**Background**

Contractors and councils mow road banks, dykes and pond edges where nobody should walk behind a machine. They run their machines themselves and pay for the repairs. They need a remote-controlled tracked flail mower for wet grass, brambles and stems up to 20 mm, on ground with hidden stones. It lives outdoors and is hosed down.

**Goals**

- Cutting width 800 mm.
- Cutting height set from the handset, from 40 to 180 mm.
- Mows across banks of 40 degrees, and drives straight up them for short stretches.
- At least 2.5 km/h on the level.
- Mean ground pressure at most 25 kPa, so that wet banks are not torn.
- A six-hour working day away from mains power, with no energy stop longer than ten minutes.
- Control from 100 m away.
- Worn blades changed in the field with common hand tools.

**Constraints**

- It travels on the customer's trailer: bed 2,000 by 1,100 mm, load 370 kg.
- Height with the head down at most 750 mm, to pass under branches and rails.
- Loss of signal, or a stop button on the machine to ISO 13850, must stop tracks and blades.
- It must pass the thrown-object test of ISO 17101-2.
- 200 machines a year. Selling price 15,000 euros, which allows about 8,000 euros for parts and labour. Tooling must pay for itself within the first year.
- Processes and suppliers are open.

# The design

**What the bank and the trailer decide**

I start with energy. Six hours at a mean 6 kW is 36 kWh, and at 150 Wh/kg that is 240 kg of lithium battery out of a 370 kg trailer load. A petrol engine with a 5 L tank refills in minutes, so the machine gets a 15 hp single-cylinder engine. The tracks are a different matter. They need fine control in both directions and a brake that holds without power, so they are electric, fed at 24 V by an alternator on the engine. Hydraulics would do it too, but they add pumps, hoses and leaks that the owner pays for. The rotor stays mechanical: 8 kW at 24 V would be 330 A.

I aim at 300 kg, but the pieces add up to about 330 kg, so I size with that. Straight up 40 degrees the pull is 330 × 9.81 × sin 40° = 2,080 N. At the sprocket's 105 mm pitch radius, shared by two, that is 109 N m each, or about 115 N m with rolling drag. An 800 W motor at 3,000 rpm gives 2.55 N m; through 40:1 at 75 % that is 76 N m continuous, with a 190 N m peak. So a straight climb at 40 degrees is a short overload. It draws about 40 × 115/76 = 61 A per motor, 121 A together. With the 5 A of the control circuits that reaches the 125 A main fuse, so such climbs must stay short. The alternator's 80 A covers the motors' rated 2 × 40 A, but not the control circuits as well; the batteries carry the rest. Holding on that bank asks 109/40 = 2.7 N m of each motor brake, a rating that the order must specify.

The hull is 310 mm wide inside. Two motors in line with their sprockets would need 2 × 193 mm for motors and brakes alone. Worm reducers turn the motors fore and aft, so both fit. I pay for that in efficiency. The sprocket sits outboard of a flange bearing, 67 mm from its middle. The 1,095 N track pull bends the 25 mm C45 shaft to about 50 MPa, with 38 MPa of twist. Track tension, the keyway and the 190 N m peak come on top and have to be worked out.

The track is 120 mm wide and lies on the ground for 683 mm: 3,240 N over 2 × 120 × 683 mm² is 20 kPa. A 90 mm track would give 26 kPa and fail. Three rollers and a rear idler carry each side. The wheels are nylon discs on steel hubs that hold the ball bearings. Wet nylon swells and loses its press fit, so a shoulder and a circlip keep each wheel on its hub.

**Bringing power to a head that moves**

The engine stands 429 mm tall over its feet. On top of the 430 mm hull walls it would reach 859 mm. I sink its bed to 227 mm and cut the right wall down for the recoil starter; the air cleaner then ends at 656 mm, under a tube cage at 681 mm.

The head is ahead of the tracks and swings on one 25 mm pin. A parallel linkage would keep the skids level, but it moves the driven shaft. Here the countershaft lies exactly on the lift axis, so the two V-belts from the engine keep their length at every height. A shaft 100 mm off that axis would travel up to 108 mm over the 65.5 degree swing. The price is a head that tilts as it rises.

A ribbed belt runs from countershaft to rotor. It may bend backward round a 76 mm tension roller. All these pulleys are 132 mm, so the rotor turns at 3,600 rpm and the blade tips run at 0.131 × 377 = 49 m/s. Full engine torque of 30 N m is 455 N of belt pull. An electromagnetic clutch and brake on the crankshaft starts and stops the drive.

One 4 kN screw actuator lifts the head. Its shortest lever is 102 mm, at the top, so it gives 408 N m. The head weighs about 90 kg; even taken wholly at the rotor, 340 mm out, that is 300 N m. The spindle locks itself. A 30 mm slot at the rod's pin lets the rotor ride up some 60 to 80 mm when the skids meet rising ground.

The rotor is a 76 × 5 mm tube with 23 stations, 34.5 mm apart, in three rows. Each carries two hardened blade halves on one M10 bolt. Rows of 8, 8 and 7 on a helix don't balance, so a weight is welded inside each end, and the finished rotor is trimmed on a balancing machine. Journals are turned after welding, because welding pulls them out of line. Hinged steel flaps hang front and rear against stones. The front row ends about 245 mm above the skid soles, which leaves the head open there, so it needs a longer curtain.

**Making 200 a year without tools to pay off**

A 30,000 euro die for a drawn hood would add 150 euros to each machine in the payback year. Hull, head, hood and covers are therefore laser-cut steel, folded or rolled, welded and powder coated. That asks for straight bends and flat facets, hence the hood's faceted shape. Pulleys are turned from cast iron and the nylon wheels from sawn discs, with no moulds. Engine, clutch, gearmotors, actuator, tracks, belts and bearings are catalogue units, which the owner can also buy.

The long cables lie in six lanes in cleats along the left wall. The motor driver and control box stand on a shelf under the hood; the driver's power and motor cables come up through grommets in it, the control box's pass behind its rear edge. The stop button opens the feed of the contactor and of every relay coil: drives and lift go off, brakes on, clutch out, ignition to ground. The aerial sits outside on the rear panel, since the hull is steel.

Assembly starts with the welded hull. Gearmotors drop in and are bolted from outside through holes in the bearing plates; then come sprockets, wheels and tracks. Actuator and electrics follow. The engine goes in with its alternator already on a bracket, and slides 32 mm each way to slacken or tighten the main belts. The head is pinned on, the belts are laid over, and hood, cover and cage close it. The cover's face slides aft past the countershaft with the cage in place, so a belt change leaves the cage alone.

**Against the brief**

- Cutting width 800 mm: met. The blades sweep 22 × 34.5 + 43 = 802 mm in an 832 mm housing, with 15 mm left to each side plate. Stations 33.5 mm apart would sweep 780 mm, 20 mm short.
- Cutting height 40 to 180 mm: met, 30 to 200 mm. Higher up the clutch will not engage; the head still lifts to 381 mm for blade changes.
- 40 degree banks: torque is met, the straight climb only as a short overload. Grip needs a friction of 0.84, and the engine's oil supply at that tilt is unproven; both to be tested. Across the bank the centre of mass must stay below 560 mm, and the heavy units lie well under that.
- Speed: met, 75 rpm × 0.66 m a turn = 3.0 km/h against 2.5.
- Ground pressure: met, 20 kPa mean, with 25 allowed.
- Six-hour day: 5 L refill well within ten minutes; the hours per tank, and whether the batteries stay charged, are to be tested.
- Control from 100 m, stop functions and thrown objects: to be tested, the last once the front curtain is lengthened.
- Stems of 20 mm and hidden stones: cutting trials are still to come.
- Outdoors and hosed down: not shown. The control box is IP65; the other electrical units, from gearmotors and actuator to the stop button, need a stated protection too, and then a hose test.
- Blade change in the field: met, with a spanner and a hex key. A steel prop carries the raised head meanwhile, so that no hand relies on the spindle alone. It is kept on the right hull wall under two bolts that take the same key. In use it stands between the lift tube and a slot low in the hull's front, 145 mm off the lift axis, where the head's 300 N m press it with 2.1 kN. Fully up, the head leaves 5 mm of play to lay it in, and is then let down until it rests.
- Trailer bed, 2,000 by 1,100 mm: met. Width is 986 mm over the guard and the rotor's far shaft end, length at most about 1,790 mm, at mid lift.
- Mass: about 330 kg as an estimate, under 370 kg; to be weighed.
- Height: met, 681 of 750 mm.
- Price and tooling: not costed; parts and labour must be added up against the 8,000 euros. Folded sheet, turned wheels, catalogue units and one blade shape for both hands serve them.

Some weak spots remain. Facing downhill with the head fully raised, I estimate that the machine tips onto its head at a little over 30 degrees, so steep banks are driven with the head down. A tilt sensor on the control board enforces that: while the actuator's signal switch reports the head above the 200 mm cut, it stops the tracks well before the angle at which braking would tip the machine, which has to be worked out once that is weighed, and lets the head move only down. At a crest the sensor acts too late, so the manual tells the driver to lower the head before the edge. That hazard stays open until the board bars driving with the head above that cut, or another safeguard is worked out. The tracks reach beyond the cut, by 94 mm on the guard side and 44 mm on the other. Nothing senses whether the rotor is turning. If a belt snaps, the brake no longer reaches it, so it needs a speed sensor and a lamp that lights only when the blades stand still. That need is missed. A place for the sensor out of reach of stones, its cable across the lift axis, and a circuit that keeps the lamp dark when sensor or cable fails have to be worked out.

I have yet to draw the longer front curtain, the speed sensor and its lamp into the model below, and I release it only with all three.

design.py (build123d, millimetres) builds the pieces and their assembly, and ends with product, the parts list, where each made piece names the folder of its shop programs. Its other words: bodies: what moves as one, the first standing still; joins: how the copies of a body hold; joints: a tree, each at 0 in the pose drawn; flexible: thin and springy; loops: pins that close a linkage; couples: gears, screws, belts and cables; cables: drawn only; order: each copy with the way it comes from, and how far; show: about six seconds of the product at work; yearly: how many are made in a year; spec: the ratings, loads, sizes and flows of such a product; drives: what moves each axis; tools: tool points with their payload. Part 1 of 4:

FILE: design.py
import math

from build123d import *


# x runs across toward the belt guard, y to the rear, z up. Plates that stand fore and aft are drawn in side view.

# Head. Its side view is measured from the rotor axis, with the skids level.
PIVOT = (0, 420)  # lift axis and countershaft
ARM, ARM_ANGLE = 340, 41  # from the rotor to the lift axis
TILT = 55
LIFT_RANGE = (-2, 63.5)  # cutting height 381 to 30
HEAD_X, HEAD_HALF = -25, 416
SIDE_T, SHELL_T = 6, 4
SHELL_R, SHELL_WRAP, SHELL_FRONT, SHELL_REAR = 188, 58, 243, 150
SHELL_ROOF, LIP_ANGLE, LIP_L = 217, 28, 23
SOLE_DEPTH, SOLE_R, TOE_R = 147, 560, 85
SOLE_FRONT, SOLE_REAR, TOE_ANGLE, SOLE_FLAT, TOE_LENGTH = 14, 19.5, 50, 8, 62
RUNNER_W, RUNNER_T, WEB_T = 38, 5, 4
SKID_BOLTS = [(-193, -43), (157, -103)]
ROTOR_SLOT, ROTOR_HOLE, SHAFT_SLOT = 45, 80, 34
FLAP_RODS = [(-211, 174), (232, -40)]
FLAPS, FLAP_PITCH, FLAP_W, FLAP_T, FLAP_EYE_R, FLAP_CURL = 9, 90, 86.5, 2.5, 6.5, 290
FLAP_LEAVES, FLAP_HANGS = (76, 62), (11, 13)  # front and rear: length, and the lean of a leaf that hangs from its eye
END_LEAF = 42  # the two outer rear flaps clear the tracks at the lowest cut
FLAP_ROD_D, ROD_THREAD, CAP_D, CAP_T = 12, 14, 32, 5

# Rotor: three rows of stations on one helix
TUBE_D, TUBE_WALL, TUBE_HALF = 76, 5, 408
PLUG_D, PLUG_L, PLUG_RECESS = 68, 24, 4  # each plug stops on a shoulder that is bored in the tube
WEIGHT_D, WEIGHT_L, WEIGHT_R, WEIGHT_ANGLES = 34, 134, 15.5, (115, 191)  # they balance the rows of 8, 8 and 7 and their helix
STATIONS, STATION_STEP, STATION_R, FIRST_ROW = 23, 34.5, 66, 33
LUG_T, LUG_R, LUG_GAP = 6, 17, 9
BLADE_T, BLADE_W, BLADE_SHANK, BLADE_WING, BLADE_ANGLE, BLADE_BEND_R = 4, 32, 30, 32.5, 30, 10
BEVEL_ANGLE, BEVEL_LAND = 30, 0.6
BUSH_D, BUSH_BORE = 15, 10.3
BLADE_STOP = 123  # swing to either side, until the blade lies on the tube
BLADES_FORWARD = (0, 9, 15)

# Shafts, DIN 6885 keys and UCF205 flange bearings
SHAFT_D, SHAFT_BODY_D, SEAT_D = 25, 30, 24.98
KEY_W, KEY_H, KEY_SUNK, HUB_KEYWAY, KEY_L = 8, 7, 4, 15.8, 40
UNIT_SIDE, UNIT_BOLTS, UNIT_FLANGE, UNIT_RING, GRUB_LEVEL = 95, 70, 16, (2, 36), 31.5
END_WASHER_D, END_WASHER_T, END_THREAD, AXLE_THREAD = 40, 4, 20, 23
SHOULDER_GAP = 2  # one shoulder locates a shaft; the other stands off by more than the weldment strays

# Belt drive: ISO 4183 grooves of section B from the engine and of section A to the alternator, ISO 9982 PK ribs to the rotor
PULLEY_D, PULLEY_W, PULLEY_HUB, GROOVE_PITCH = 132, 44, 8, 19
B_BELT, A_BELT, GROOVE_ANGLE, GROOVE_SPARE = (17, 11), (13, 10), 34, 4
RIBS, RIB_PITCH, RIB_ANGLE, RIB_GROOVE, RIB_H, RIB_BACK = 10, 3.56, 40, (3.06, 3.4), 2.4, 2.4
CHARGE_BELT_X, CHARGE_PULLEY_W, ALTERNATOR_PULLEY_D = 172, 18, 66
JOCKEY, JOCKEY_SLOT, JOCKEY_D, JOCKEY_WEB = (215, 46), (20, 58), 76, 12  # a PK belt bends backward round 70 and more
JOCKEY_STUD_D, JOCKEY_THREAD, JOCKEY_LUG_H, DRAW_LUG_T = 28, 15, 27, 10
MAIN_BELTS_X, PULLEY_SPACER = 212, 8

# Belt guard, measured along the arm from the centre of its round end
GUARD_CENTRE = (22, 5)  # from the rotor
GUARD_HALF, GUARD_END, GUARD_CORNER, GUARD_DEPTH, COVER_T = 100, 393, 70, 103, 2
GUARD_SCREWS = [(s, t) for s in (66, 251) for t in (-83, 83)]
VENT_FIRST, VENT_PITCH, VENT_ROWS, VENT_D, VENT_CENTRE = (2, 52), 33, 25, 7, (125, 102)
TAB_W, TAB_T, MOUNT_T, TAB_EDGE = 32, 6, 8, 15
SHAFT_COVER_SCREWS, SHAFT_COVER_L = [(300, -83), (300, 83)], 137

# Lift
LIFT_ARM_X, LIFT_ARM_T, LIFT_ARM_R, FLAG_BOLT = 134, 12, 45, (-50, 0)
LIFT_TUBE, LIFT_TUBE_D, LIFT_TUBE_WALL, LIFT_PIN = (235, 60), 42, 4, (289, 102)
PIVOT_TUBE_D, PIVOT_BUSH_D, PIVOT_BUSH_L, PIVOT_COLLAR, PIVOT_PLAY = 48, 32, 30, 4, 0.8
PIVOT_PIN_D, PIVOT_BORE = 25, 25.15  # bright bar h9, and its bushes once pressed in
ANCHOR, CLEVIS_GAP, CLEVIS_T, CLEVIS_PIN_D = (433, 268), 25, 6, 12
ACTUATOR_SHUT, ACTUATOR_STROKE, ROD_NECK = 384.5, 136, 57  # its end switches are the ends of the lift
FLOAT = 30  # the rod's pin has a slot, so the head rides about 70 up over rising ground
PROP_X, PROP_T, PROP_SLOT = -120, 10, (12, 30, 182)  # carries the raised head; its slot in the hull's front: width, height, lower edge
PROP_BOLTS, PROP_STOWED, PROP_TURN = [(70, -33), (185, -115)], (322, 205), 35  # kept on the right wall

# Hull
HULL_HALF, WALL_T, FLOOR_T, BED_T = 160, 5, 4, 6
HULL_FRONT, HULL_BOTTOM, WALL_TOP, BED_HALF, BED_TOP = 95, 165, 430, 162, 227
TAIL_KNEE, TAIL_RISE = 1058, 40  # the tail clears the foot of the steepest bank
TOW_EYE, TOW_EYE_D, TAIL_EYE, TAIL_EYE_D = (62, 385), 26, (1105, 252), 30  # for shackles: towing, lifting and lashing
HAND_HOLE, HAND_HOLE_X, DRAIN_D, DRAINS = (75, 95), 62, 20, [(125, 130), (125, 600)]
NOSE_HALF, NOSE_TOP, NOSE_FRONT, NOSE_T = 110, 470, -40, 6
CROSS_TUBE, CROSS_WALL, CROSS_Y, GUSSET_Y = 50, 3, (222, 750), 760
PANEL_HALF, PANEL_T = 172, 3
SHELF_Y, SHELF_TOP, SHELF_T, SHELF_SCREWS = (105, 480), 405, 4, [(135, 385), (450, 385)]
GROMMETS, GROMMET_HOLE = [(-78, 252), (78, 252)], 60

# Tracks
TRACK_X, TRACK_W, TRACK_BELT, TRACK_LUG, TRACK_PITCH = 410, 120, 16, 12, 60
SPROCKET, SPROCKET_R, SPROCKET_TEETH, SPROCKET_T, TOOTH_H = (222, 250), 97, 11, 12, 9
SPROCKET_PCD, SPROCKET_HUB_D, SPROCKET_HUB_L, SPROCKET_FLANGE = 76, 48, 68, (100, 12)
ROLLER_R, IDLER_R, ROLLERS_Y, IDLER_Y = 62, 87, (138, 369, 605), 821
TREAD_W, WHEEL_HUB_D, WHEEL_HUB_W, WHEEL_SEAT_D = 36, 66, 52, 58
CLIP_T, CLIP_BACK, CLIP_LUG, CLIP_EYE_D, CLIP_GAP = 2, 5.6, 7.3, 2.5, 8  # DIN 471 circlip 58 x 2
CLIP_GROOVE_D, CLIP_GROOVE_W, WHEEL_SWELL = 55, 2.15, 0.5  # its groove stands off the nylon, which swells in the wet
BALL_BEARING = (20, 47, 14)  # 6204
BEAM_GAP, BEAM_T, BEAM_Z = 76, 6, (55, 170)
INNER_BEAM_T, SPANNER_NOTCH = 10, (665, 60, 25)  # middle, length, depth
FORK_W, FORK_T, FORK_TIP, FORK_SLOT = 40, 6, 14, 20.4
BEARING_PLATE_X, BEARING_PLATE_T = 314, 10
REDUCER_W, REDUCER_SLEEVE, REDUCER_SPIGOT, REDUCER_PCD, REDUCER_THREAD, WORM_OFFSET = 106, 112, 75, 95, 14, 63  # size 63 worm reducer
TENSION_BLOCK, TENSION_BLOCK_T, FORK_REACH, TENSION_ROD_L = 160.5, 15, 98, 100  # ahead of the idler
TENSION_RISE, TENSION_TRAVEL = 14, (32, 12)  # the rod passes over the last roller; slack and take-up

# Engine, clutch and alternator
CRANK, CRANK_FROM, ENGINE_FACE, CRANK_SHOULDER = (791, 360), 76, 139, 146
CRANK_D, CRANK_L, CRANK_THREAD, CRANK_KEY_W, CRANK_KEY_L, CRANK_KEY_SUNK, CRANK_KEYWAY = 25.4, 88, 9.525, 6.35, 72, 3.6, 15.7  # SAE J609 one-inch shaft, tapped 3/8-24 UNF
ENGINE_PILOT, ENGINE_PCD = 52, 127
ENGINE_FEET, ENGINE_SLIDE = [(x, y) for x in (-7, 96) for y in (-98, 98)], 32  # each way: forward to lay the main belts on, aft to tension them
DRAW_SCREW, DRAW_TAB = (114, 956, 295), 114  # under its head; the tab that it pulls, behind the crankshaft
COIL_D, COIL_SPAN, CLUTCH_ARM, CLUTCH_LEAD, LEAD_HOLE_D, TORQUE_PIN_D, TORQUE_PIN_L = 90, (2, 24), 91, 115, 14, 12, 50
ALTERNATOR, ALTERNATOR_EARS, ALTERNATOR_SWING, BRACKET_T = (598, 405), 70, 10, 6
TAIL_PIPE_D, TAIL_PIPE_DROP = 26, 35

# Belt cover and hood
COVER_X, COVER_BOTTOM, COVER_TOP, COVER_FRONT, COVER_REAR = (162, 250), 276, 546, -85, 900
COVER_KNEE, COVER_SLOPE, COVER_CORNER, TRAY_T = 297, 9, 25, 3
COVER_CHIN = [(COVER_FRONT, 345), (110, COVER_BOTTOM)]
COVER_SCREWS, DECK_SCREW = [(135, 325), (400, 325)], (190, 820)
FACE_SCREWS_Y, FACE_SLOT, CHEEK_REAR, CHEEK_SCREWS = (40, 450, 770), 42, 450, [(180, 415), (400, 415)]
LOUVRES, LOUVRE_FIRST, LOUVRE_PITCH = 6, (740, 352), 23
HOOD_T, HOOD_BEND_R, HOOD_BOTTOM, HOOD_FACET = 1.5, 4, 432, 49
HOOD_Y, HOOD_CORNER = (101, 476, 725), 40
HOOD_REAR, HOOD_FRONT = (124, 610, HULL_HALF + HOOD_T), (95, 505, 128)  # half width of the top, its height, half width
HOOD_SCREWS = [(612, 547), (515, 470)]
HOOD_NOTCH = (530, 690, 490)  # front, rear and top: the alternator's pulley and bolts reach into the belt cover

# Cage
CAGE_D, CAGE_WALL, CAGE_R, COPE_LAND = 32, 2, 64, 6
RAIL_X, RAIL_Z, RAIL_KNEE, RAIL_REAR, RAIL_TIP = 155, 665, 470, 1215, (-162, 476)
POST_END, POST_BOLTS, SLEEVE_D = 316, (425, 340), 14
LOOP_ROOT_Y, LOOP_CORNER, LOOP_X, LOOP_Z, LOOP_Y, LOOP_ON_POST = 235, (299, 290, 579), 281, 544, (560, 1190), 550
BRACE, BRACE_WALL, BRACES_Y, BRACE_RAKE = 25, 2, (810, 956), 66
FOOT_T, FOOT_HALF, FOOT_BOLTS = 8, 48, [(-32, 9), (32, 9)]

# Electrics
BATTERY, TERMINAL, BATTERY_SPOTS = (181, 77, 167), (72, 22), [(-64, 1005), (-46, 1142)]
BAY_FRONT, BAY_BOTTOM, BAY_TOP, BAY_SCREW_Y, BAY_GROMMETS = 1083, 290, 500, 1140, [(95, 374), (-118, 455)]
BAR_W, BAR_T, BAR_SCREW, BAR_ROD_L, STOP_W = 20, 6, 44, 185, 12
BOX_SIZE, BOX_Y, BOX_WALL, LID_H, BOX_SCREW, LID_SCREW = (200, 150, 55), 372, 3, 15, (110, 42), (91, 66)
GLANDS, GLAND_Z = [(-72, 1), (-44, 1), (-16, 1), (12, 1), (40, 1), (0, -1), (68, 1)], 36
BOARD, BOARD_X, BOARD_Z, BOARD_SCREW = (150, 100, 1.6), -12, 10, (70, 45)
PLUG_ROW, RECEIVER_PLUG, RECEIVER_X = 34, (55, -14), 81
TILT_SENSOR = (-50, -15)
DRIVER_SIZE, DRIVER_Y, DRIVER_SCREW = (210, 100, 45), 162, (112, 35)
CONTACTOR, FUSE, FOOT_PITCH, CONTACTOR_STUDS, FUSE_STUDS = (105, 1165), (105, 1108), 70, (14, -14), (-17, 0, 17)
STOP_BUTTON, ISOLATOR, CHARGE_SOCKET, AERIAL = PANEL_SPOTS = [(-64, 178), (-116, 165), (-64, 94), (-64, 132)]
PANEL_HOLE, UNIT_FOOT = 22.3, 4
CLEATS_Y, CLEAT_SCREW_Z = (720, 905), 263
RETURN_LANE, DRIVE_LANE, STARTER_LANE, AERIAL_LANE, STOP_LANE, CONTROL_LANE = LANES = [(x, z) for z in (236, 250) for x in (119, 131, 143)]

CLEAR = {3: 3.4, 4: 4.5, 5: 5.5, 6: 6.6, 8: 9, 10: 11, 12: 13.5}
PITCH = {3: 0.5, 4: 0.7, 5: 0.8, 6: 1, 8: 1.25, CRANK_THREAD: 1.058, 10: 1.5, 12: 1.75, 16: 1.5, 22: 1.5}
HEXAGON = {6: (10, 4, 5.2), 8: (13, 5.3, 6.8), CRANK_THREAD: (14.3, 6, 8.3), 10: (16, 6.4, 8.4), 12: (18, 7.5, 10.8)}  # across flats, head, nut
WASHER = {8: (8.4, 16, 1.6), 10: (10.5, 20, 2), 12: (13, 24, 2.5)}  # ISO 7089


def sin(degrees):
    return math.sin(math.radians(degrees))


def cos(degrees):
    return math.cos(math.radians(degrees))


def tan(degrees):
    return math.tan(math.radians(degrees))


def polar(radius, angle, centre=(0, 0)):
    return centre[0] + radius * cos(angle), centre[1] + radius * sin(angle)


def bearing_of(a, b):
    return math.degrees(math.atan2(b[1] - a[1], b[0] - a[0]))


def corners(x, y, centre=(0, 0)):
    return [(centre[0] + i * x, centre[1] + j * y) for i in (-1, 1) for j in (-1, 1)]


def on_arm(along, above):
    """A point measured along the arm, in the head's side view."""
    return polar(above, ARM_ANGLE + 90, polar(along, ARM_ANGLE))


def on_guard(along, above):
    return on_arm(GUARD_CENTRE[0] + along, GUARD_CENTRE[1] + above)


def on(frame, level, spot=(0, 0), way=1):
    """A place in a frame: at a level along its z, facing that way."""
    return frame * Pos(*spot, level) * Rot(0 if way > 0 else 180, 0, 0)


def point(frame, x=0, y=0, z=0):
    return (frame * Pos(x, y, z)).position


def deck(y):
    """Height of the belt cover's sloping top."""
    return COVER_TOP - (y - COVER_KNEE) * tan(COVER_SLOPE)


# Frames, and sizes that follow from those above
SIDE = Plane.YZ.location
HEAD_PIVOT = on_arm(ARM, 0)
HEAD = on(SIDE, HEAD_X, PIVOT) * Rot(0, 0, -TILT) * Pos(-HEAD_PIVOT[0], -HEAD_PIVOT[1])
BELTS = HEAD * Rot(0, 0, ARM_ANGLE)
GUARD = BELTS * Pos(*GUARD_CENTRE)
ROTOR = HEAD * Rot(0, 0, TILT)
HEAD_OUT = HEAD_HALF + SIDE_T
END_FLAP_FROM = (FLAPS / 2 - 1) * FLAP_PITCH
END_FLAP_X, END_FLAP_W = (HEAD_HALF + END_FLAP_FROM) / 2, HEAD_HALF - END_FLAP_FROM - FLAP_PITCH + FLAP_W  # wider, so that the long rear flaps stay between the tracks
FLAP_LEVELS = [-END_FLAP_X, *((k - FLAPS // 2) * FLAP_PITCH for k in range(1, FLAPS - 1)), END_FLAP_X]
HULL_IN, FLOOR_TOP = HULL_HALF - WALL_T, HULL_BOTTOM + FLOOR_T
UNIT_HOLES = corners(UNIT_BOLTS / 2, UNIT_BOLTS / 2)
PULLEY_L = PULLEY_W + PULLEY_HUB
OUTER_PULLEY = HEAD_OUT + UNIT_RING[1]
LIFT_ARM_OUT = LIFT_ARM_X + LIFT_ARM_T
INNER_PULLEY = MAIN_BELTS_X + PULLEY_W / 2 + PULLEY_HUB  # overhung, so that the main belts slip off toward the lift arm
INNER_UNIT = INNER_PULLEY + PULLEY_SPACER + UNIT_RING[1]
GROOVES = [PULLEY_HUB + (PULLEY_W + k * GROOVE_PITCH) / 2 for k in (-1, 1)]
RIB_LEVELS = [(k - (RIBS - 1) / 2) * RIB_PITCH for k in range(RIBS)]
PIVOT_TUBE_HALF = LIFT_ARM_X - PIVOT_PLAY - PIVOT_COLLAR
COUNTERSHAFT_FROM = INNER_PULLEY - PULLEY_L + 1
COUNTERSHAFT_STEPS = [x - COUNTERSHAFT_FROM for x in (INNER_UNIT - UNIT_RING[0], HEAD_X + HEAD_OUT + UNIT_RING[0], HEAD_X + OUTER_PULLEY + PULLEY_L - 1)]
COUNTERSHAFT_KEYS = [x + PULLEY_L / 2 - COUNTERSHAFT_FROM for x in (INNER_PULLEY - PULLEY_L, HEAD_X + OUTER_PULLEY)]
STUB_FROM = TUBE_HALF - PLUG_RECESS - PLUG_L
STUB_KEY = OUTER_PULLEY + PULLEY_L / 2 - STUB_FROM
REDUCER_X = HULL_IN - REDUCER_W / 2
HUB_FROM = BEARING_PLATE_X + BEARING_PLATE_T + UNIT_RING[1]
DRIVE_SHAFT_FROM = REDUCER_X - REDUCER_SLEEVE / 2 + 6
DRIVE_SHAFT_STEPS = [x - DRIVE_SHAFT_FROM for x in (REDUCER_X + REDUCER_SLEEVE / 2 + SHOULDER_GAP, BEARING_PLATE_X + BEARING_PLATE_T + UNIT_RING[0], HUB_FROM + SPROCKET_HUB_L - 1)]
DRIVE_SHAFT_KEYS = [x - DRIVE_SHAFT_FROM for x in (REDUCER_X, HUB_FROM + SPROCKET_HUB_L / 2)]
REDUCER_HOLES = [polar(REDUCER_PCD / 2, 90 * k) for k in range(4)]
SPROCKET_HOLES = [polar(SPROCKET_PCD / 2, 45 + 90 * k) for k in range(4)]
TRACK_T = TRACK_BELT + TRACK_LUG
ROLLERS, IDLER = [(y, TRACK_T + ROLLER_R) for y in ROLLERS_Y], (IDLER_Y, TRACK_T + IDLER_R)
BEAM_IN = TRACK_X - BEAM_GAP / 2 - INNER_BEAM_T
CLIP_LEVEL = (WHEEL_HUB_W + TREAD_W) / 2 + WHEEL_SWELL
JOCKEY_X, JOCKEY_HALF = OUTER_PULLEY + PULLEY_HUB + PULLEY_W / 2, JOCKEY_WEB / 2 + BALL_BEARING[2]
ROD_EYE = point(HEAD, *LIFT_PIN, -HEAD_X)
PROP_SEAT = point(HEAD, *LIFT_TUBE)
PROP = on(SIDE, -HULL_HALF - PROP_T, PROP_STOWED) * Rot(0, 0, PROP_TURN)
PROP_HOLES = [(p.Y, p.Z) for p in (point(PROP, *spot) for spot in PROP_BOLTS)]
ACTUATOR_L = (ROD_EYE - Vector(0, *ANCHOR)).length
ACTUATOR = Plane((0, *ANCHOR), x_dir=(1, 0, 0), z_dir=ROD_EYE - Vector(0, *ANCHOR)).location
BED_FRONT, BED_REAR = CRANK[0] - BED_HALF, CRANK[0] + BED_HALF
CRANK_END = CRANK_SHOULDER + CRANK_L
CLUTCH_FROM = CHARGE_BELT_X + CHARGE_PULLEY_W / 2
CLUTCH_L = CRANK_END + 1 - CLUTCH_FROM
TORQUE_PIN, LEAD_HOLE = (polar(radius, bearing_of(CRANK, ALTERNATOR)) for radius in (CLUTCH_ARM, CLUTCH_LEAD))  # inside the charge belt's loop
BRACKET_HOLES = [polar(ENGINE_PCD / 2, 45 + 90 * k) for k in range(4)]
CRANK_BORE = (CRANK_D, CRANK_KEY_W, CRANK_KEYWAY)
CLEVIS_OUT = CLEVIS_GAP / 2 + CLEVIS_T
TRACK_WHEELS = [(ROLLERS[0], ROLLER_R), (IDLER, IDLER_R), (SPROCKET, SPROCKET_R)]
BAY_FLOOR, BAY_IN = BAY_BOTTOM + FLOOR_T, PANEL_HALF - PANEL_T
BAY_SCREWS = [(way * (BAY_IN - TAB_EDGE), BAY_SCREW_Y) for way in (1, -1)]
BOX = Pos(0, BOX_Y, SHELF_TOP)
DECK = Pos(DECK_SCREW[0], DECK_SCREW[1], deck(DECK_SCREW[1])) * Rot(-COVER_SLOPE, 0, 0)
FACE_TABS = [Pos(y, min(COVER_TOP, deck(y))) * Rot(0, 0, -COVER_SLOPE * (y > COVER_KNEE)) * Pos(0, -COVER_T - TAB_EDGE) for y in FACE_SCREWS_Y]

DOWN_POST = Vector(0, 0, -1)
RAIL_CORNER = Vector(RAIL_X, RAIL_REAR, RAIL_Z)
RAIL_SIDE = [Vector(RAIL_X, RAIL_REAR, POST_END), RAIL_CORNER, Vector(RAIL_X, RAIL_KNEE, RAIL_Z)]
TIP = Vector(0, *RAIL_TIP)
RAIL_PATH = [*RAIL_SIDE, TIP, *(Vector(-p.X, p.Y, p.Z) for p in reversed(RAIL_SIDE))]
RAIL_SLOPE = (RAIL_SIDE[2] - TIP).normalized()
RAIL_NOSE = TIP + Vector(0, RAIL_SLOPE.Y, RAIL_SLOPE.Z).normalized() * (CAGE_R / RAIL_SLOPE.X - CAGE_R)
LOOP_ENDS = [TIP + RAIL_SLOPE * ((LOOP_ROOT_Y - TIP.Y) / RAIL_SLOPE.Y), Vector(RAIL_X, RAIL_REAR, LOOP_ON_POST)]
LOOP_BENDS = [Vector(LOOP_CORNER), *(Vector(LOOP_X, y, LOOP_Z) for y in LOOP_Y)]
LOOP_PATH = [LOOP_ENDS[0] + (LOOP_BENDS[0] - LOOP_ENDS[0]).normalized() * COPE_LAND, *LOOP_BENDS, LOOP_ENDS[1] + (LOOP_BENDS[2] - LOOP_ENDS[1]).normalized() * COPE_LAND]
BRACE_SPAN = Vector(LOOP_X - RAIL_X, BRACE_RAKE, LOOP_Z - RAIL_Z)
BRACE_SKEW = math.degrees(math.asin(BRACE_RAKE / BRACE_SPAN.length))
TAIL = RAIL_REAR - CAGE_D / 2 - PANEL_T
PANEL = Plane((0, TAIL + PANEL_T, BAY_BOTTOM), x_dir=(-1, 0, 0), z_dir=(0, 1, 0)).location
PANEL_BOLTS = [(way * RAIL_X, z - BAY_BOTTOM) for way in (-1, 1) for z in POST_BOLTS]
GRUBS = [Pos(0, 0, GRUB_LEVEL) * Rot(0, 0, angle) * Rot(0, 90, 0) for angle in (-60, 60)]


# Sketch and feature helpers


def outline(*points):
    """A face through corners (x, y), rounded where a radius follows."""
    face = Face(Wire.make_polygon([p[:2] for p in points]))
    for x, y, radius in (p for p in points if len(p) > 2):
        face = face.fillet_2d(radius, [min(face.vertices(), key=lambda v: math.hypot(v.X - x, v.Y - y))])
    return face if face.normal_at().Z > 0 else -face


def course(start, heading, steps, left=0):
    """Tangent edges, offset to the left: a step is a length, or a turn (degrees to the left, radius)."""
    here, edges = polar(left, heading + 90, start), []
    for step in steps:
        if isinstance(step, tuple):
            side = math.copysign(90, step[0])
            radius = step[1] - left * side / 90
            centre = polar(radius, heading + side, here)
            middle, there = (polar(radius, heading - side + step[0] * part, centre) for part in (0.5, 1))
            edges.append(Edge.make_three_point_arc(here, middle, there))
            heading += step[0]
        else:
            there = polar(step, heading, here)
            edges.append(Edge.make_line(here, there))
        here = there
    return edges


def strip(start, heading, steps, thickness):
    """The section of a bent sheet, which lies to the left of its course."""
    a, b = course(start, heading, steps), course(start, heading, steps, thickness)
    face = Face(Wire([*a, Edge.make_line(a[-1] @ 1, b[-1] @ 1), *reversed(b), Edge.make_line(b[0] @ 0, a[0] @ 0)]))
    return face if face.normal_at().Z > 0 else -face


def channel(half, leg, thickness, radius):
    """The section of a folded U: its back lies on y = 0 and its legs hang down."""
    outer = radius + thickness
    return strip((half, -leg), 90, [leg - outer, (90, outer), 2 * (half - outer), (90, outer), leg - outer], thickness)


def wrap(wheels, out=0):
    """The edges of a band round wheels (centre, radius), anticlockwise; a negative radius bears on its back."""
    runs = []
    for (a, ra), (b, rb) in zip(wheels, wheels[1:] + wheels[:1]):
        normal = bearing_of(a, b) - math.degrees(math.asin((rb - ra) / math.dist(a, b))) - 90
        runs.append(Edge.make_line(polar(ra + out, normal, a), polar(rb + out, normal, b)))
    return [edge for a, b in zip(runs, runs[1:] + runs[:1]) for edge in (a, Edge.make_tangent_arc(a @ 1, a % 1, b @ 0))]


def holes(d, *spots):
    with Locations(*spots):
        Circle(d / 2, mode=Mode.SUBTRACT)


def slot(width, a, b):
    SlotCenterPoint(((a[0] + b[0]) / 2, (a[1] + b[1]) / 2), b, width, mode=Mode.SUBTRACT)


def ear_path(pivot):
    """The path of the alternator's lower ear about its upper one."""
    return Edge.make_three_point_arc(*(polar(2 * ALTERNATOR_EARS, way * ALTERNATOR_SWING - 90, pivot) for way in (-1, 0, 1)))


def block(x, y, z, radius=0, along=Axis.Z, mode=Mode.ADD):
    """A box between limits, with the edges along one axis rounded, or all of them."""
    box = Solid.make_box(x[1] - x[0], y[1] - y[0], z[1] - z[0], Plane((x[0], y[0], z[0])))
    add(box.fillet(radius, box.edges().filter_by(along) if along else box.edges()) if radius else box, mode=mode)


def barrel(d, a, b, mode=Mode.ADD):
    """A cylinder between two points, or between two levels of the z axis."""
    a, b = (Vector(0, 0, p) if isinstance(p, (int, float)) else Vector(p) for p in (a, b))
    add(Solid.make_cylinder(d / 2, (b - a).length, Plane(a, z_dir=b - a)), mode=mode)


def stepped(steps, bore=0, edge=0.8):
    """Half section of a round piece from z = 0: steps are (diameter, up to z). Its ends and bore are chamfered."""
    side = [(d / 2, z) for (d, top), low in zip(steps, [0, *(z for _, z in steps)]) for z in (low, top)]
    (first, _), (last, length), r = side[0], side[-1], bore / 2
    inside = [(r + edge, length), (r, length - edge), (r, edge), (r + edge, 0)] if bore else [(0, length), (0, 0)]
    return Plane.XZ * outline((first - edge, 0), (first, edge), *side[1:-1], (last, length - edge), (last - edge, length), *inside)


def tap_hole(d, depth, level, way):
    """A blind tapped hole in the end of a round piece; way points into the metal."""
    core, drilled = (d - PITCH[d]) / 2, depth + 3 * PITCH[d]
    shape = [(0, 0), (d / 2, 0), (d / 2, depth), (core, depth), (core, drilled), (0, drilled + core * tan(20))]
    revolve(Plane.XZ * outline(*((r, level + way * z) for r, z in shape)), Axis.Z, mode=Mode.SUBTRACT)


def key_shape(length, width=KEY_W, floor=SHAFT_D / 2 - KEY_SUNK):
    with BuildSketch(Plane((floor, 0, 0), x_dir=(0, 0, 1), z_dir=(1, 0, 0))) as shape:
        SlotOverall(length, width)
    return shape.sketch


def key_seat(level, length=KEY_L):
    extrude(Pos(0, 0, level) * key_shape(length), KEY_H, mode=Mode.SUBTRACT)


def keyed_bore(low, high, d=SHAFT_D, width=KEY_W, reach=HUB_KEYWAY):
    barrel(d, low, high, Mode.SUBTRACT)
    block((0, reach), (-width / 2, width / 2), (low, high), mode=Mode.SUBTRACT)


def counterbore(d, level, way, depth):
    """A seat with a lead-in in the end of a round piece; way points into the metal."""
    r = d / 2
    revolve(Plane.XZ * outline(*((x, level + way * z) for x, z in [(0, 0), (r + 0.8, 0), (r, 0.8), (r, depth), (0, depth)])), Axis.Z, mode=Mode.SUBTRACT)


def groove(d, level, belt, depth, angle=GROOVE_ANGLE):
    """Half section of a V groove, or of the belt in it."""
    top, low = belt[0] / 2, belt[0] / 2 - depth * tan(angle / 2)
    return Plane.XZ * outline((d / 2, level - top), (d / 2, level + top), (d / 2 - depth, level + low), (d / 2 - depth, level - low))


# Head


def sole(toe, heel):
    """The course of the skids from toe to heel, as start, heading and steps."""
    forward = course((0, -SOLE_DEPTH), 180, [(-SOLE_FRONT, SOLE_R), SOLE_FLAT, (-TOE_ANGLE, TOE_R), toe])
    return tuple(forward[-1] @ 1)[:2], -SOLE_FRONT - TOE_ANGLE, [toe, (TOE_ANGLE, TOE_R), SOLE_FLAT, (SOLE_FRONT + heel, SOLE_R)]


def above_sole(inset=0):
    edges = course(*sole(400, 40), inset)
    return Face(Wire([*edges, *Wire.make_polygon([edges[-1] @ 1, (600, 600), (-600, 600), edges[0] @ 0], close=False).edges()]))


def side_plate(*back):
    with BuildSketch() as side:
        add(outline((-SHELL_FRONT, -160), (-SHELL_FRONT, 182, 30), (-222, 222, 16), (-150, 209, 200), (-40, 212, 200), (42, 227, 14), *back, (247, 0, 40), (247, -160)))
        add(above_sole(), mode=Mode.INTERSECT)
        holes(ROTOR_HOLE, (0, 0))
        slot(ROTOR_SLOT, (0, 0), (0, -2 * SOLE_DEPTH))  # the rotor slides in from below
        holes(CLEAR[10], *UNIT_HOLES, *SKID_BOLTS, (-214, 142), (-214, 106))
        holes(CLEAR[6], *FLAP_RODS, (-33, -77), (33, -77))
        holes(20, (37, 207))  # lifting eye
    return side.sketch


def make_right_side_plate():
    with BuildPart() as plate:
        extrude(side_plate((77, 206), (141, 170, 120)), SIDE_T)
    return plate.part


def make_left_side_plate():
    arm = [on_guard(180, GUARD_HALF), (*on_guard(GUARD_END, GUARD_HALF), GUARD_CORNER), (*on_guard(GUARD_END, -GUARD_HALF), GUARD_CORNER), (*on_guard(180, -GUARD_HALF), 10)]
    with BuildPart() as plate:
        with BuildSketch():
            add(side_plate(*arm))
            slot(SHAFT_SLOT, HEAD_PIVOT, on_arm(ARM + GUARD_HALF, 0))
            holes(CLEAR[10], *(on_arm(ARM + s, t) for s, t in UNIT_HOLES))
            holes(6, *(on_guard(*p) for p in GUARD_SCREWS))
            holes(CLEAR[6], *(on_guard(*p) for p in SHAFT_COVER_SCREWS))
            slot(CLEAR[12], *(on_arm(JOCKEY[0], t) for t in JOCKEY_SLOT))  # tensions the rotor belt
        extrude(amount=SIDE_T)
    return plate.part


def make_shell():
    lip = course((-SHELL_ROOF, SHELL_R), 180, [(LIP_ANGLE, SHELL_T), LIP_L])
    with BuildPart() as shell:
        extrude(strip(tuple(lip[-1] @ 1)[:2], LIP_ANGLE, [LIP_L, (-LIP_ANGLE, SHELL_T), SHELL_ROOF, (-SHELL_WRAP, SHELL_R), SHELL_REAR], SHELL_T), HEAD_HALF, both=True)
    return shell.part


def make_skid_runner():
    with BuildPart() as runner:
        extrude(strip(*sole(TOE_LENGTH, SOLE_REAR), RUNNER_T), RUNNER_W)
    return runner.part


def make_skid_web():
    with BuildPart() as web:
        with BuildSketch():
            add(outline((-230, -27), (-176, -27, 12), (-160, -85, 30), (-58, -113, 12), (-58, -49, 10), (58, -49, 10), (58, -113, 12), (132, -108, 10), (136, -84, 10), (176, -84, 10), (176, -160), (-230, -160)))
            add(above_sole(RUNNER_T), mode=Mode.INTERSECT)
            holes(CLEAR[10], *SKID_BOLTS)
        extrude(amount=WEB_T)
    return web.part


def curled_leaf(length, width=FLAP_W):
    with BuildPart() as flap:
        extrude(strip((FLAP_EYE_R + FLAP_T, -length), 90, [length, (FLAP_CURL, FLAP_EYE_R + FLAP_T)], FLAP_T), width / 2, both=True)
    return flap.part


def make_front_flap():
    return curled_leaf(FLAP_LEAVES[0])


def make_rear_flap():
    return curled_leaf(FLAP_LEAVES[1])


def make_end_flap():
    return curled_leaf(END_LEAF, END_FLAP_W)


def make_front_end_flap():
    return curled_leaf(FLAP_LEAVES[0], END_FLAP_W)


def make_flap_rod():
    with BuildPart() as rod:
        barrel(FLAP_ROD_D, 0, 2 * HEAD_HALF)
        tap_hole(6, ROD_THREAD, 0, 1)
        tap_hole(6, ROD_THREAD, 2 * HEAD_HALF, -1)
    return rod.part


def make_rod_cap():
    """Countersunk for ISO 10642 M6."""
    r, bore, seat = CAP_D / 2, CLEAR[6] / 2, 6.72
    with BuildPart() as cap:
        revolve(Plane.XZ * outline((bore, 0), (r, 0), (r, CAP_T - 1.5), (r - 1.5, CAP_T), (seat, CAP_T), (bore, CAP_T - seat + bore)), Axis.Z)
    return cap.part


# Rotor


def make_rotor_tube():
    with BuildPart() as tube:
        with BuildSketch():
            Circle(TUBE_D / 2)
            holes(TUBE_D - 2 * TUBE_WALL, (0, 0))
        extrude(amount=2 * TUBE_HALF)
        for level, way in ((0, 1), (2 * TUBE_HALF, -1)):
            counterbore(PLUG_D, level, way, PLUG_RECESS + PLUG_L)
    return tube.part


def stub_steps(end, gap=0):
    """The journals are left oversize, and turned in line once stubs and lugs are welded to the tube."""
    return [(PLUG_D - 0.08, PLUG_L), (34, HEAD_OUT + UNIT_RING[0] - gap - STUB_FROM), (SEAT_D, end - STUB_FROM)]


def make_idle_stub():
    with BuildPart() as stub:
        revolve(stepped(stub_steps(OUTER_PULLEY + 3, SHOULDER_GAP)), Axis.Z)
    return stub.part


def make_drive_stub():
    steps = stub_steps(OUTER_PULLEY + PULLEY_L - 1)
    with BuildPart() as stub:
        revolve(stepped(steps), Axis.Z)
        tap_hole(8, END_THREAD, steps[-1][1], -1)
        key_seat(STUB_KEY)
    return stub.part


def make_balance_weight():  # welded to each plug; the finished rotor is trimmed on a balancing machine
    with BuildPart() as weight:
        barrel(WEIGHT_D, 0, WEIGHT_L)
    return weight.part


def make_lug():
    with BuildPart() as lug:
        with BuildSketch():
            SlotCenterPoint((STATION_R / 2, 0), (STATION_R, 0), 2 * LUG_R)
            holes(TUBE_D, (0, 0))
            holes(10.5, (STATION_R, 0))
        extrude(amount=LUG_T / 2, both=True)
    return lug.part


WING = Plane((BLADE_SHANK + (BLADE_BEND_R + BLADE_T) * sin(BLADE_ANGLE), 0, (BLADE_BEND_R + BLADE_T) * (1 - cos(BLADE_ANGLE))), x_dir=(0, 1, 0), z_dir=(cos(BLADE_ANGLE), 0, sin(BLADE_ANGLE)))


def make_blade():
    """Half of a Y flail. Both edges of the wing are bevelled, so one piece serves either hand."""
    half, rise = BLADE_W / 2, BLADE_T - BEVEL_LAND
    with BuildPart() as blade:
        extrude(Plane.XZ * strip((0, 0), 0, [BLADE_SHANK, (BLADE_ANGLE, BLADE_BEND_R + BLADE_T), BLADE_WING], BLADE_T), half, both=True)
        barrel(BLADE_W, 0, BLADE_T)
        barrel(BUSH_D + 0.5, 0, BLADE_T, Mode.SUBTRACT)
        for way in (-1, 1):
            bevel = outline((way * (half + 1), rise + tan(BEVEL_ANGLE)), (way * (half + 1), -1), (way * (half - (rise + 1) / tan(BEVEL_ANGLE)), -1))
            extrude(WING * bevel, 2 * BLADE_WING, both=True, mode=Mode.SUBTRACT)
    return blade.part


def make_blade_bush():
    with BuildPart() as bush:
        revolve(stepped([(BUSH_D, LUG_GAP)], BUSH_BORE, 0.3), Axis.Z)
    return bush.part


# Belt drive and guard


def make_pulley():
    with BuildPart() as pulley:
        revolve(stepped([(44, PULLEY_HUB), (PULLEY_D, PULLEY_L)], SHAFT_D), Axis.Z)
        for level in GROOVES:
            revolve(groove(PULLEY_D, level, B_BELT, B_BELT[1] + GROOVE_SPARE), Axis.Z, mode=Mode.SUBTRACT)
        keyed_bore(0, PULLEY_L)
    return pulley.part


def make_ribbed_pulley():
    with BuildPart() as pulley:
        revolve(stepped([(44, PULLEY_HUB), (PULLEY_D, PULLEY_L)], SHAFT_D), Axis.Z)
        for level in RIB_LEVELS:
            revolve(groove(PULLEY_D, PULLEY_HUB + PULLEY_W / 2 + level, RIB_GROOVE, RIB_GROOVE[1], RIB_ANGLE), Axis.Z, mode=Mode.SUBTRACT)
        keyed_bore(0, PULLEY_L)
    return pulley.part


def make_charge_pulley():  # its hub passes through the wall, so that rim and belt run inside the belt cover
    length = CLUTCH_FROM - CRANK_SHOULDER
    with BuildPart() as pulley:
        revolve(stepped([(44, length - CHARGE_PULLEY_W), (PULLEY_D, length)], CRANK_D), Axis.Z)
        revolve(groove(PULLEY_D, CHARGE_BELT_X - CRANK_SHOULDER, A_BELT, A_BELT[1] + GROOVE_SPARE), Axis.Z, mode=Mode.SUBTRACT)
        keyed_bore(0, length, *CRANK_BORE)
    return pulley.part


def keyed_shaft(levels, keys, both_ends=False):
    with BuildPart() as shaft:
        revolve(stepped(list(zip((SEAT_D, SHAFT_BODY_D, SEAT_D), levels))), Axis.Z)
        tap_hole(8, END_THREAD, levels[-1], -1)
        if both_ends:
            tap_hole(8, END_THREAD, 0, 1)
        for level in keys:
            key_seat(level)
    return shaft.part


def make_countershaft():
    return keyed_shaft(COUNTERSHAFT_STEPS, COUNTERSHAFT_KEYS, True)


def make_pulley_spacer():
    return spacer(PULLEY_SPACER, 34, SHAFT_D)


def make_bearing_arm():
    back, half = SHELL_R + SHELL_T, UNIT_SIDE / 2 + 6
    knee = polar(back, 90 - SHELL_WRAP)
    with BuildPart() as arm:
        with BuildSketch():
            add(outline((0, 0), polar(back, 66), (*on_arm(ARM + half, half), 14), (*on_arm(ARM + half, -half), 14), polar(50, -SHELL_WRAP, knee), knee))
            holes(2 * back, (0, 0))
            slot(SHAFT_SLOT, HEAD_PIVOT, on_arm(ARM + GUARD_HALF, 0))  # the countershaft drops in with its pulley on
            holes(CLEAR[10], *(on_arm(ARM + s, t) for s, t in UNIT_HOLES))
        extrude(amount=SIDE_T)
    return arm.part


def make_end_washer():
    with BuildPart() as washer:
        with BuildSketch():
            Circle(END_WASHER_D / 2)
            holes(CLEAR[8], (0, 0))
        extrude(amount=END_WASHER_T)
    return washer.part


def make_jockey_stud():
    seat = JOCKEY_X - JOCKEY_HALF - HEAD_OUT
    length = seat + 2 * JOCKEY_HALF - 0.5
    with BuildPart() as stud:
        revolve(stepped([(JOCKEY_STUD_D, seat), (BALL_BEARING[0], length)]), Axis.Z)
        tap_hole(12, JOCKEY_THREAD, 0, 1)
        tap_hole(12, AXLE_THREAD, length, -1)
        barrel(8, (0, -JOCKEY_STUD_D, JOCKEY_LUG_H), (0, JOCKEY_STUD_D, JOCKEY_LUG_H), Mode.SUBTRACT)  # for the draw screw
    return stud.part


def draw_lug(height):
    """It stands on y = -height, and takes the head of an M8 draw screw."""
    with BuildPart() as lug:
        with BuildSketch():
            add(outline((-18, -height), (18, -height), (14, 15, 10), (-14, 15, 10)))
            holes(CLEAR[8] + 1, (0, 0))
        extrude(amount=DRAW_LUG_T)
    return lug.part


def make_jockey_lug():
    return draw_lug(JOCKEY_LUG_H)


def make_engine_lug():
    return draw_lug(HULL_IN - DRAW_SCREW[0])


def make_jockey_roller():
    with BuildPart() as roller:
        revolve(stepped([(JOCKEY_D, PULLEY_W)], 42), Axis.Z)
        for level, way in ((0, 1), (PULLEY_W, -1)):
            bearing_pocket(level, way, (PULLEY_W - JOCKEY_WEB) / 2)
    return roller.part


def bearing_pocket(level, way, depth):
    counterbore(BALL_BEARING[1] - 0.02, level, way, depth)  # N7, against a shoulder


def guard_end(straight):
    """Steps round the guard's rear end, from its lower side to its upper one."""
    return [straight, (90, GUARD_CORNER), 2 * (GUARD_HALF - GUARD_CORNER), (90, GUARD_CORNER), straight]


def make_guard_rim():
    straight = GUARD_END - GUARD_CORNER
    steps = [straight / 2, *guard_end(straight)[1:], (180, GUARD_HALF), straight / 2 - 0.4]  # welded seam below
    with BuildPart() as rim:
        extrude(strip((straight / 2, -GUARD_HALF), 0, steps, COVER_T), GUARD_DEPTH - TAB_T - COVER_T)
    return rim.part


def make_guard_face():
    vents = [(VENT_FIRST[0] + k * VENT_PITCH, VENT_FIRST[1] - row * VENT_ROWS) for row in range(3) for k in range(5 - row)]
    vents += [(2 * VENT_CENTRE[0] - u, 2 * VENT_CENTRE[1] - w) for u, w in vents]
    with BuildPart() as face:
        with BuildSketch():
            add(Face(Wire(course((0, -GUARD_HALF), 0, [*guard_end(GUARD_END - GUARD_CORNER), (180, GUARD_HALF)]))))
            holes(24, *GUARD_SCREWS)  # for the socket wrench
            holes(VENT_D, *(polar(w, 90 - ARM_ANGLE, polar(u, -ARM_ANGLE)) for u, w in vents))
        extrude(amount=COVER_T)
    return face.part


def make_shaft_cover():
    straight = 160
    with BuildPart() as cover:
        extrude(strip((GUARD_END - GUARD_CORNER - straight, -GUARD_HALF), 0, guard_end(straight), COVER_T), SHAFT_COVER_L)
    return cover.part


def tab(edge, hole, thickness=TAB_T):
    with BuildPart() as plate:
        with BuildSketch():
            add(outline((-TAB_W / 2, edge), (-TAB_W / 2, -16, 8), (TAB_W / 2, -16, 8), (TAB_W / 2, edge)))
            holes(hole, (0, 0))
        extrude(amount=thickness)
    return plate.part


def make_guard_tab():
    return tab(TAB_EDGE + COVER_T, CLEAR[6])


def make_cover_tab():
    return tab(TAB_EDGE, 6)


def make_tray_tab():
    return tab(COVER_SCREWS[0][1] - COVER_BOTTOM - TRAY_T, 8, MOUNT_T)


def make_deck_tab():
    return tab(DECK_SCREW[0] - HULL_HALF, 8, MOUNT_T)


# Lift


def make_lift_arm():
    back = SHELL_R + SHELL_T
    foot = polar(110, -SHELL_WRAP, polar(back, 90 - SHELL_WRAP))
    with BuildPart() as arm:
        with BuildSketch():
            add(outline((0, 0), polar(back, 72), (*polar(LIFT_ARM_R * 1.4, 65, HEAD_PIVOT), 35), (*polar(LIFT_ARM_R * 1.4, -20, HEAD_PIVOT), 35), (268, 45, 30), foot, polar(back, 90 - SHELL_WRAP)))
            holes(2 * back, (0, 0))
            holes(PIVOT_PIN_D + 0.3, HEAD_PIVOT)
            holes(10, on_arm(ARM + FLAG_BOLT[0], FLAG_BOLT[1]))
        extrude(amount=LIFT_ARM_T)
    return arm.part


def make_lift_tube():
    with BuildPart() as tube:
        with BuildSketch():
            Circle(LIFT_TUBE_D / 2)
            holes(LIFT_TUBE_D - 2 * LIFT_TUBE_WALL, (0, 0))
        extrude(amount=LIFT_ARM_X, both=True)
    return tube.part


def make_clevis_lug():
    """The head's weight holds the rod's pin at the near end of the slot, which runs the way the pin swings."""
    eye = (math.dist(LIFT_TUBE, LIFT_PIN), 0)
    end = polar(FLOAT, bearing_of(HEAD_PIVOT, LIFT_PIN) + 90 - bearing_of(LIFT_TUBE, LIFT_PIN), eye)
    with BuildPart() as lug:
        with BuildSketch():
            add(Face(Wire(wrap([((0, 0), LIFT_TUBE_D / 2 + 9), (end, 17), (eye, 17)]))))
            holes(LIFT_TUBE_D + 0.3, (0, 0))
            slot(CLEVIS_PIN_D + 0.3, eye, end)
        extrude(amount=CLEVIS_T / 2, both=True)
    return lug.part


def make_prop():
    """Drawn as it stands in use, from the lift tube to its slot in the hull's front. It rests on the tube by its lip."""
    front, foot = HULL_FRONT - PROP_SEAT.Y, PROP_SLOT[2] - PROP_SEAT.Z
    with BuildPart() as prop:
        with BuildSketch():
            add(outline((-14, 0), (-14, 34), (16, 34), (front, foot + 24), (front + 20, foot + 24), (front + 20, foot), (front, foot), (front, foot - 10), (6, -16)))
            holes(LIFT_TUBE_D + 1, (0, 0))
            holes(CLEAR[10], *PROP_BOLTS)
        extrude(amount=PROP_T)
    return prop.part


def make_anchor_rib():
    y, z = ANCHOR
    with BuildPart() as rib:
        with BuildSketch():
            add(outline((CROSS_Y[0] - 20, FLOOR_TOP), (CROSS_Y[0] - 20, 190, 10), (y - 17, 215, 20), (y - 17, z + 17, 16), (y + 12, z + 17, 16), (y + 100, 215, 40), (BED_FRONT, 205), (BED_FRONT, FLOOR_TOP)))
            holes(CLEVIS_PIN_D + 0.3, ANCHOR)
        extrude(amount=CLEVIS_T / 2, both=True)
    return rib.part


def make_pivot_tube():
    with BuildPart() as tube:
        revolve(stepped([(PIVOT_TUBE_D, 2 * PIVOT_TUBE_HALF)], 28), Axis.Z)
        barrel(PIVOT_BUSH_D, 0, PIVOT_BUSH_L + 1, Mode.SUBTRACT)
        barrel(PIVOT_BUSH_D, 2 * PIVOT_TUBE_HALF - PIVOT_BUSH_L - 1, 2 * PIVOT_TUBE_HALF, Mode.SUBTRACT)
        chamfer([e for e in tube.edges().filter_by(GeomType.CIRCLE) if e.radius == PIVOT_BUSH_D / 2 and not 1 < e.center().Z < 2 * PIVOT_TUBE_HALF - 1], 0.8)
        barrel(6, (0, 0, PIVOT_TUBE_HALF), (PIVOT_TUBE_D, 0, PIVOT_TUBE_HALF), Mode.SUBTRACT)  # grease reaches both bushes along the pin
    return tube.part


def make_pivot_bush():
    with BuildPart() as bush:
        revolve(stepped([(44, PIVOT_COLLAR), (PIVOT_BUSH_D + 0.06, PIVOT_COLLAR + PIVOT_BUSH_L)], PIVOT_BORE), Axis.Z)
    return bush.part


def make_pivot_pin():
    with BuildPart() as pin:
        revolve(stepped([(PIVOT_PIN_D, 2 * LIFT_ARM_OUT + CLEVIS_T + 5)], edge=1), Axis.Z)
    return pin.part


def make_pivot_flag():
    with BuildPart() as flag:
        with BuildSketch():
            add(Face(Wire(wrap([((0, 0), 24), (FLAG_BOLT, 16)]))))
            holes(PIVOT_PIN_D + 0.3, (0, 0))
            holes(CLEAR[10], FLAG_BOLT)
        extrude(amount=CLEVIS_T)
    return flag.part


# Hull


def wall(*rear):
    """A hull wall: the top edge from the hood's ear to the bay is given."""
    ear, end = [(485, WALL_TOP, 6), (492, 478, 15), (592, 562, 10), (634, 562, 10)], TAIL + PANEL_T
    tail = [(BAY_FRONT, BAY_BOTTOM), (end, BAY_BOTTOM), (end, HULL_BOTTOM + (end - TAIL_KNEE) * tan(TAIL_RISE)), (TAIL_KNEE, HULL_BOTTOM, 8)]
    with BuildSketch() as side:
        add(outline((HULL_FRONT, HULL_BOTTOM), (HULL_FRONT, WALL_TOP), *ear, *rear, *tail))
        holes(REDUCER_SPIGOT + 0.2, SPROCKET)
        holes(CLEAR[8], *((SPROCKET[0] + y, SPROCKET[1] + z) for y, z in REDUCER_HOLES))
        holes(CLEAR[6], *SHELF_SCREWS)
        holes(CLEAR[8], *HOOD_SCREWS)
        holes(TAIL_EYE_D, TAIL_EYE)
    return side.sketch


def make_left_wall():
    """Crankshaft, torque pin and alternator slide in one window, which lies under the belt cover."""
    rear, top = COVER_REAR + 15, 325
    with BuildPart() as plate:
        with BuildSketch():
            add(wall((655, deck(655) - 3, 10), (rear, deck(rear) - 3, 25), (rear, top, 10), (BAY_FRONT, top)))
            holes(CLEAR[5], *((y, CLEAT_SCREW_Z) for y in CLEATS_Y))
            holes(5, *CHEEK_SCREWS)
            add(outline((512, 320, 15), (680, 320, 40), (720, 332, 40), (852, 332, 25), (852, 394, 25), (735, 394, 20), (684, 446, 20), (512, 446, 30)), mode=Mode.SUBTRACT)
            slot(26, *((ALTERNATOR[0] + way * ENGINE_SLIDE, ALTERNATOR[1] + ALTERNATOR_EARS) for way in (-1, 1)))  # for the socket wrench
        extrude(amount=WALL_T)
    return plate.part


def make_torque_pin():
    with BuildPart() as pin:
        barrel(TORQUE_PIN_D, 0, TORQUE_PIN_L)
    return pin.part


def make_right_wall():
    """It is cut down for the engine's recoil starter; the lower battery slides out through its window."""
    front, rear, top = 650, 912, 395
    with BuildPart() as plate:
        with BuildSketch():
            add(wall((front, WALL_TOP, 40), (front, BED_TOP, 10), (rear, BED_TOP, 4), (rear + 18, top, 20), (BAY_FRONT, top)))
            holes(CLEAR[10], *PROP_HOLES)
            with Locations((BATTERY_SPOTS[0][1], FLOOR_TOP + 10)):
                RectangleRounded(BATTERY[1] + 10, BATTERY[2] + 22, 5, align=(Align.CENTER, Align.MIN), mode=Mode.SUBTRACT)
        extrude(amount=WALL_T)
    return plate.part


def hood_section(top, height, half):
    shoulder = height - (half - top) * tan(HOOD_FACET)
    return [(half, HOOD_BOTTOM), (half, shoulder), (top, height), (-top, height), (-half, shoulder), (-half, HOOD_BOTTOM)]

def make_floor():
    """The belly, folded up as the front wall, whose top closes the hood."""
    bend, top = 5 + FLOOR_T, HOOD_FRONT[1]
    with BuildPart() as floor:
        extrude(Plane.YZ * strip((HULL_FRONT, top), -90, [top - HULL_BOTTOM - bend, (90, bend), BED_FRONT + BED_T - HULL_FRONT - bend], FLOOR_T), HULL_IN, both=True)
        with BuildSketch(Plane.XZ.offset(-HULL_FRONT)):
            add(outline((-HULL_HALF, HOOD_BOTTOM), (-HULL_HALF, top + 1), (HULL_HALF, top + 1), (HULL_HALF, HOOD_BOTTOM)))
            add(outline(*hood_section(*HOOD_FRONT)), mode=Mode.SUBTRACT)
            with Locations((0, 325)):
                RectangleRounded(64, 140, 10)  # for the actuator
            with Locations((PROP_X, PROP_SLOT[2])):
                Rectangle(*PROP_SLOT[:2], align=(Align.CENTER, Align.MIN))  # for the prop, close to the fold
        extrude(amount=-FLOOR_T, mode=Mode.SUBTRACT)
        with BuildSketch(Plane.XY.offset(HULL_BOTTOM)):
            with Locations(*((way * HAND_HOLE_X, ANCHOR[0]) for way in (-1, 1))):
                RectangleRounded(*HAND_HOLE, 15)  # the actuator's pin comes out here, and so do water and cuttings
            with Locations(*((way * x, y) for x, y in DRAINS for way in (-1, 1))):
                Circle(DRAIN_D / 2)
        extrude(amount=FLOOR_T, mode=Mode.SUBTRACT)
    return floor.part


def make_engine_bed():
    with BuildPart() as bed:
        extrude(Plane.YZ * Pos(CRANK[0], BED_TOP) * channel(BED_HALF, BED_TOP - FLOOR_TOP, BED_T, 8), HULL_IN, both=True)
        with BuildSketch(Plane.XY.offset(BED_TOP)):
            for x, y in ENGINE_FEET:
                with Locations((x, CRANK[0] + y)):
                    SlotCenterToCenter(2 * ENGINE_SLIDE, CLEAR[10], 90)
        extrude(amount=-BED_T, mode=Mode.SUBTRACT)
    return bed.part


def make_battery_floor():
    """It carries the lower battery, and is folded up as the tail's skid."""
    bend, front = 2 * FLOOR_T, BED_REAR - BED_T
    cut = bend * tan(TAIL_RISE / 2)
    with BuildPart() as floor:
        extrude(Plane.YZ * strip((front, HULL_BOTTOM), 0, [TAIL_KNEE - front - cut, (TAIL_RISE, bend), (TAIL - TAIL_KNEE) / cos(TAIL_RISE) - cut], FLOOR_T), HULL_IN, both=True)
        for x in (65, 130):
            barrel(DRAIN_D, (x, BED_REAR + DRAIN_D, HULL_BOTTOM), (x, BED_REAR + DRAIN_D, FLOOR_TOP), Mode.SUBTRACT)
    return floor.part


def make_bay_floor():
    """It carries the upper battery and the switchgear, and is folded up as the bay's front; a slit drains it at the rear."""
    bend = 2 * FLOOR_T
    with BuildPart() as floor:
        extrude(Plane.YZ * strip((BAY_FRONT, BAY_TOP), -90, [BAY_TOP - BAY_BOTTOM - bend, (90, bend), TAIL - 3 - BAY_FRONT - bend], FLOOR_T), BAY_IN, both=True)
        for x, z in BAY_GROMMETS:
            barrel(GROMMET_HOLE, (x, BAY_FRONT, z), (x, BAY_FRONT + FLOOR_T, z), Mode.SUBTRACT)
        for x, y in (CONTACTOR, FUSE):
            for way in (-1, 1):
                barrel(4, (x + way * FOOT_PITCH / 2, y, BAY_BOTTOM), (x + way * FOOT_PITCH / 2, y, BAY_FLOOR), Mode.SUBTRACT)
    return floor.part


def make_bay_cover():  # it slides off sideways, between the engine and the cage's posts
    rear, bend = TAIL + PANEL_T - 1, 2 * COVER_T
    with BuildPart() as cover:
        extrude(Plane.YZ * strip((rear, BAY_TOP + COVER_T), 180, [rear - BAY_FRONT, (90, bend), 9], COVER_T), PANEL_HALF, both=True)
        for spot in BAY_SCREWS:
            barrel(CLEAR[6], (*spot, BAY_TOP), (*spot, BAY_TOP + COVER_T), Mode.SUBTRACT)
    return cover.part


def make_nose():
    with BuildPart() as nose:
        extrude(Plane.XZ.offset(-HULL_FRONT) * Pos(0, NOSE_TOP) * channel(NOSE_HALF, 125, NOSE_T, 8), HULL_FRONT - NOSE_FRONT)
        with BuildSketch(Plane.YZ):
            add(outline((NOSE_FRONT, NOSE_TOP - 125), (NOSE_FRONT, 405), (-22, 386), (HULL_FRONT - 20, NOSE_TOP - 125)))
            with Locations(PIVOT):
                Circle(PIVOT_TUBE_D / 2 + 0.15)
            with Locations(TOW_EYE):
                Circle(TOW_EYE_D / 2)
        extrude(amount=NOSE_HALF, both=True, mode=Mode.SUBTRACT)
        for x, y in FOOT_BOLTS:
            barrel(CLEAR[10], (x, y, NOSE_TOP - NOSE_T), (x, y, NOSE_TOP), Mode.SUBTRACT)
    return nose.part


def make_nose_gusset():  # leads the pivot's load past the thin front wall into the side wall
    with BuildPart() as plate:
        extrude(outline((NOSE_HALF, HULL_FRONT), (NOSE_HALF, 45), (NOSE_HALF + 18, 68, 10), (HULL_HALF, 68, 8), (HULL_HALF, HULL_FRONT)), NOSE_T / 2, both=True)
    return plate.part


def make_rear_panel():
    with BuildPart() as panel:
        extrude(Plane.XZ * channel(PANEL_HALF, TAIL + PANEL_T - BAY_FRONT, PANEL_T, 3), BAY_BOTTOM - BAY_TOP)
        with BuildSketch():
            with Locations(*PANEL_BOLTS):
                Circle(CLEAR[8] / 2)
            with Locations(*PANEL_SPOTS):  # IEC 60947-5-1 mounting holes
                Circle(PANEL_HOLE / 2)
        extrude(amount=-PANEL_T, mode=Mode.SUBTRACT)
    return panel.part


def square_tube(side, thickness):
    with BuildSketch() as section:
        RectangleRounded(side, side, 2 * thickness)
        RectangleRounded(side - 2 * thickness, side - 2 * thickness, thickness, mode=Mode.SUBTRACT)
    return section.sketch


def make_cross_tube():
    with BuildPart() as tube:
        extrude(square_tube(CROSS_TUBE, CROSS_WALL), BEAM_IN, both=True)
    return tube.part


def gusset(top):
    with BuildPart() as plate:
        extrude(outline((HULL_HALF, HULL_BOTTOM), (HULL_HALF, top), (COVER_X[1], top, 10), (BEAM_IN - 8, HULL_BOTTOM + 6), (BEAM_IN - 8, HULL_BOTTOM)), BEAM_T / 2, both=True)
    return plate.part


def make_left_gusset():
    return gusset(COVER_BOTTOM - 8)


def make_right_gusset():  # it passes under the engine's fan housing
    return gusset(BED_TOP - 4)


def make_bearing_plate():
    low = HULL_BOTTOM - CROSS_TUBE / 2 - SPROCKET[1]
    with BuildPart() as plate:
        with BuildSketch():
            add(outline((-68, 68, 40), (-68, -30, 40), (-42, low - 42, 15), (42, low - 42, 15), (68, -30, 40), (68, 68, 40)))
            holes(40, (0, 0))
            holes(20, *REDUCER_HOLES)  # a straight driver reaches the gearmotor's bolts
            holes(10, *UNIT_HOLES)
            with Locations((0, low)):
                RectangleRounded(CROSS_TUBE + 0.3, CROSS_TUBE + 0.3, 2 * CROSS_WALL, mode=Mode.SUBTRACT)
        extrude(amount=BEARING_PLATE_T / 2, both=True)
    return plate.part
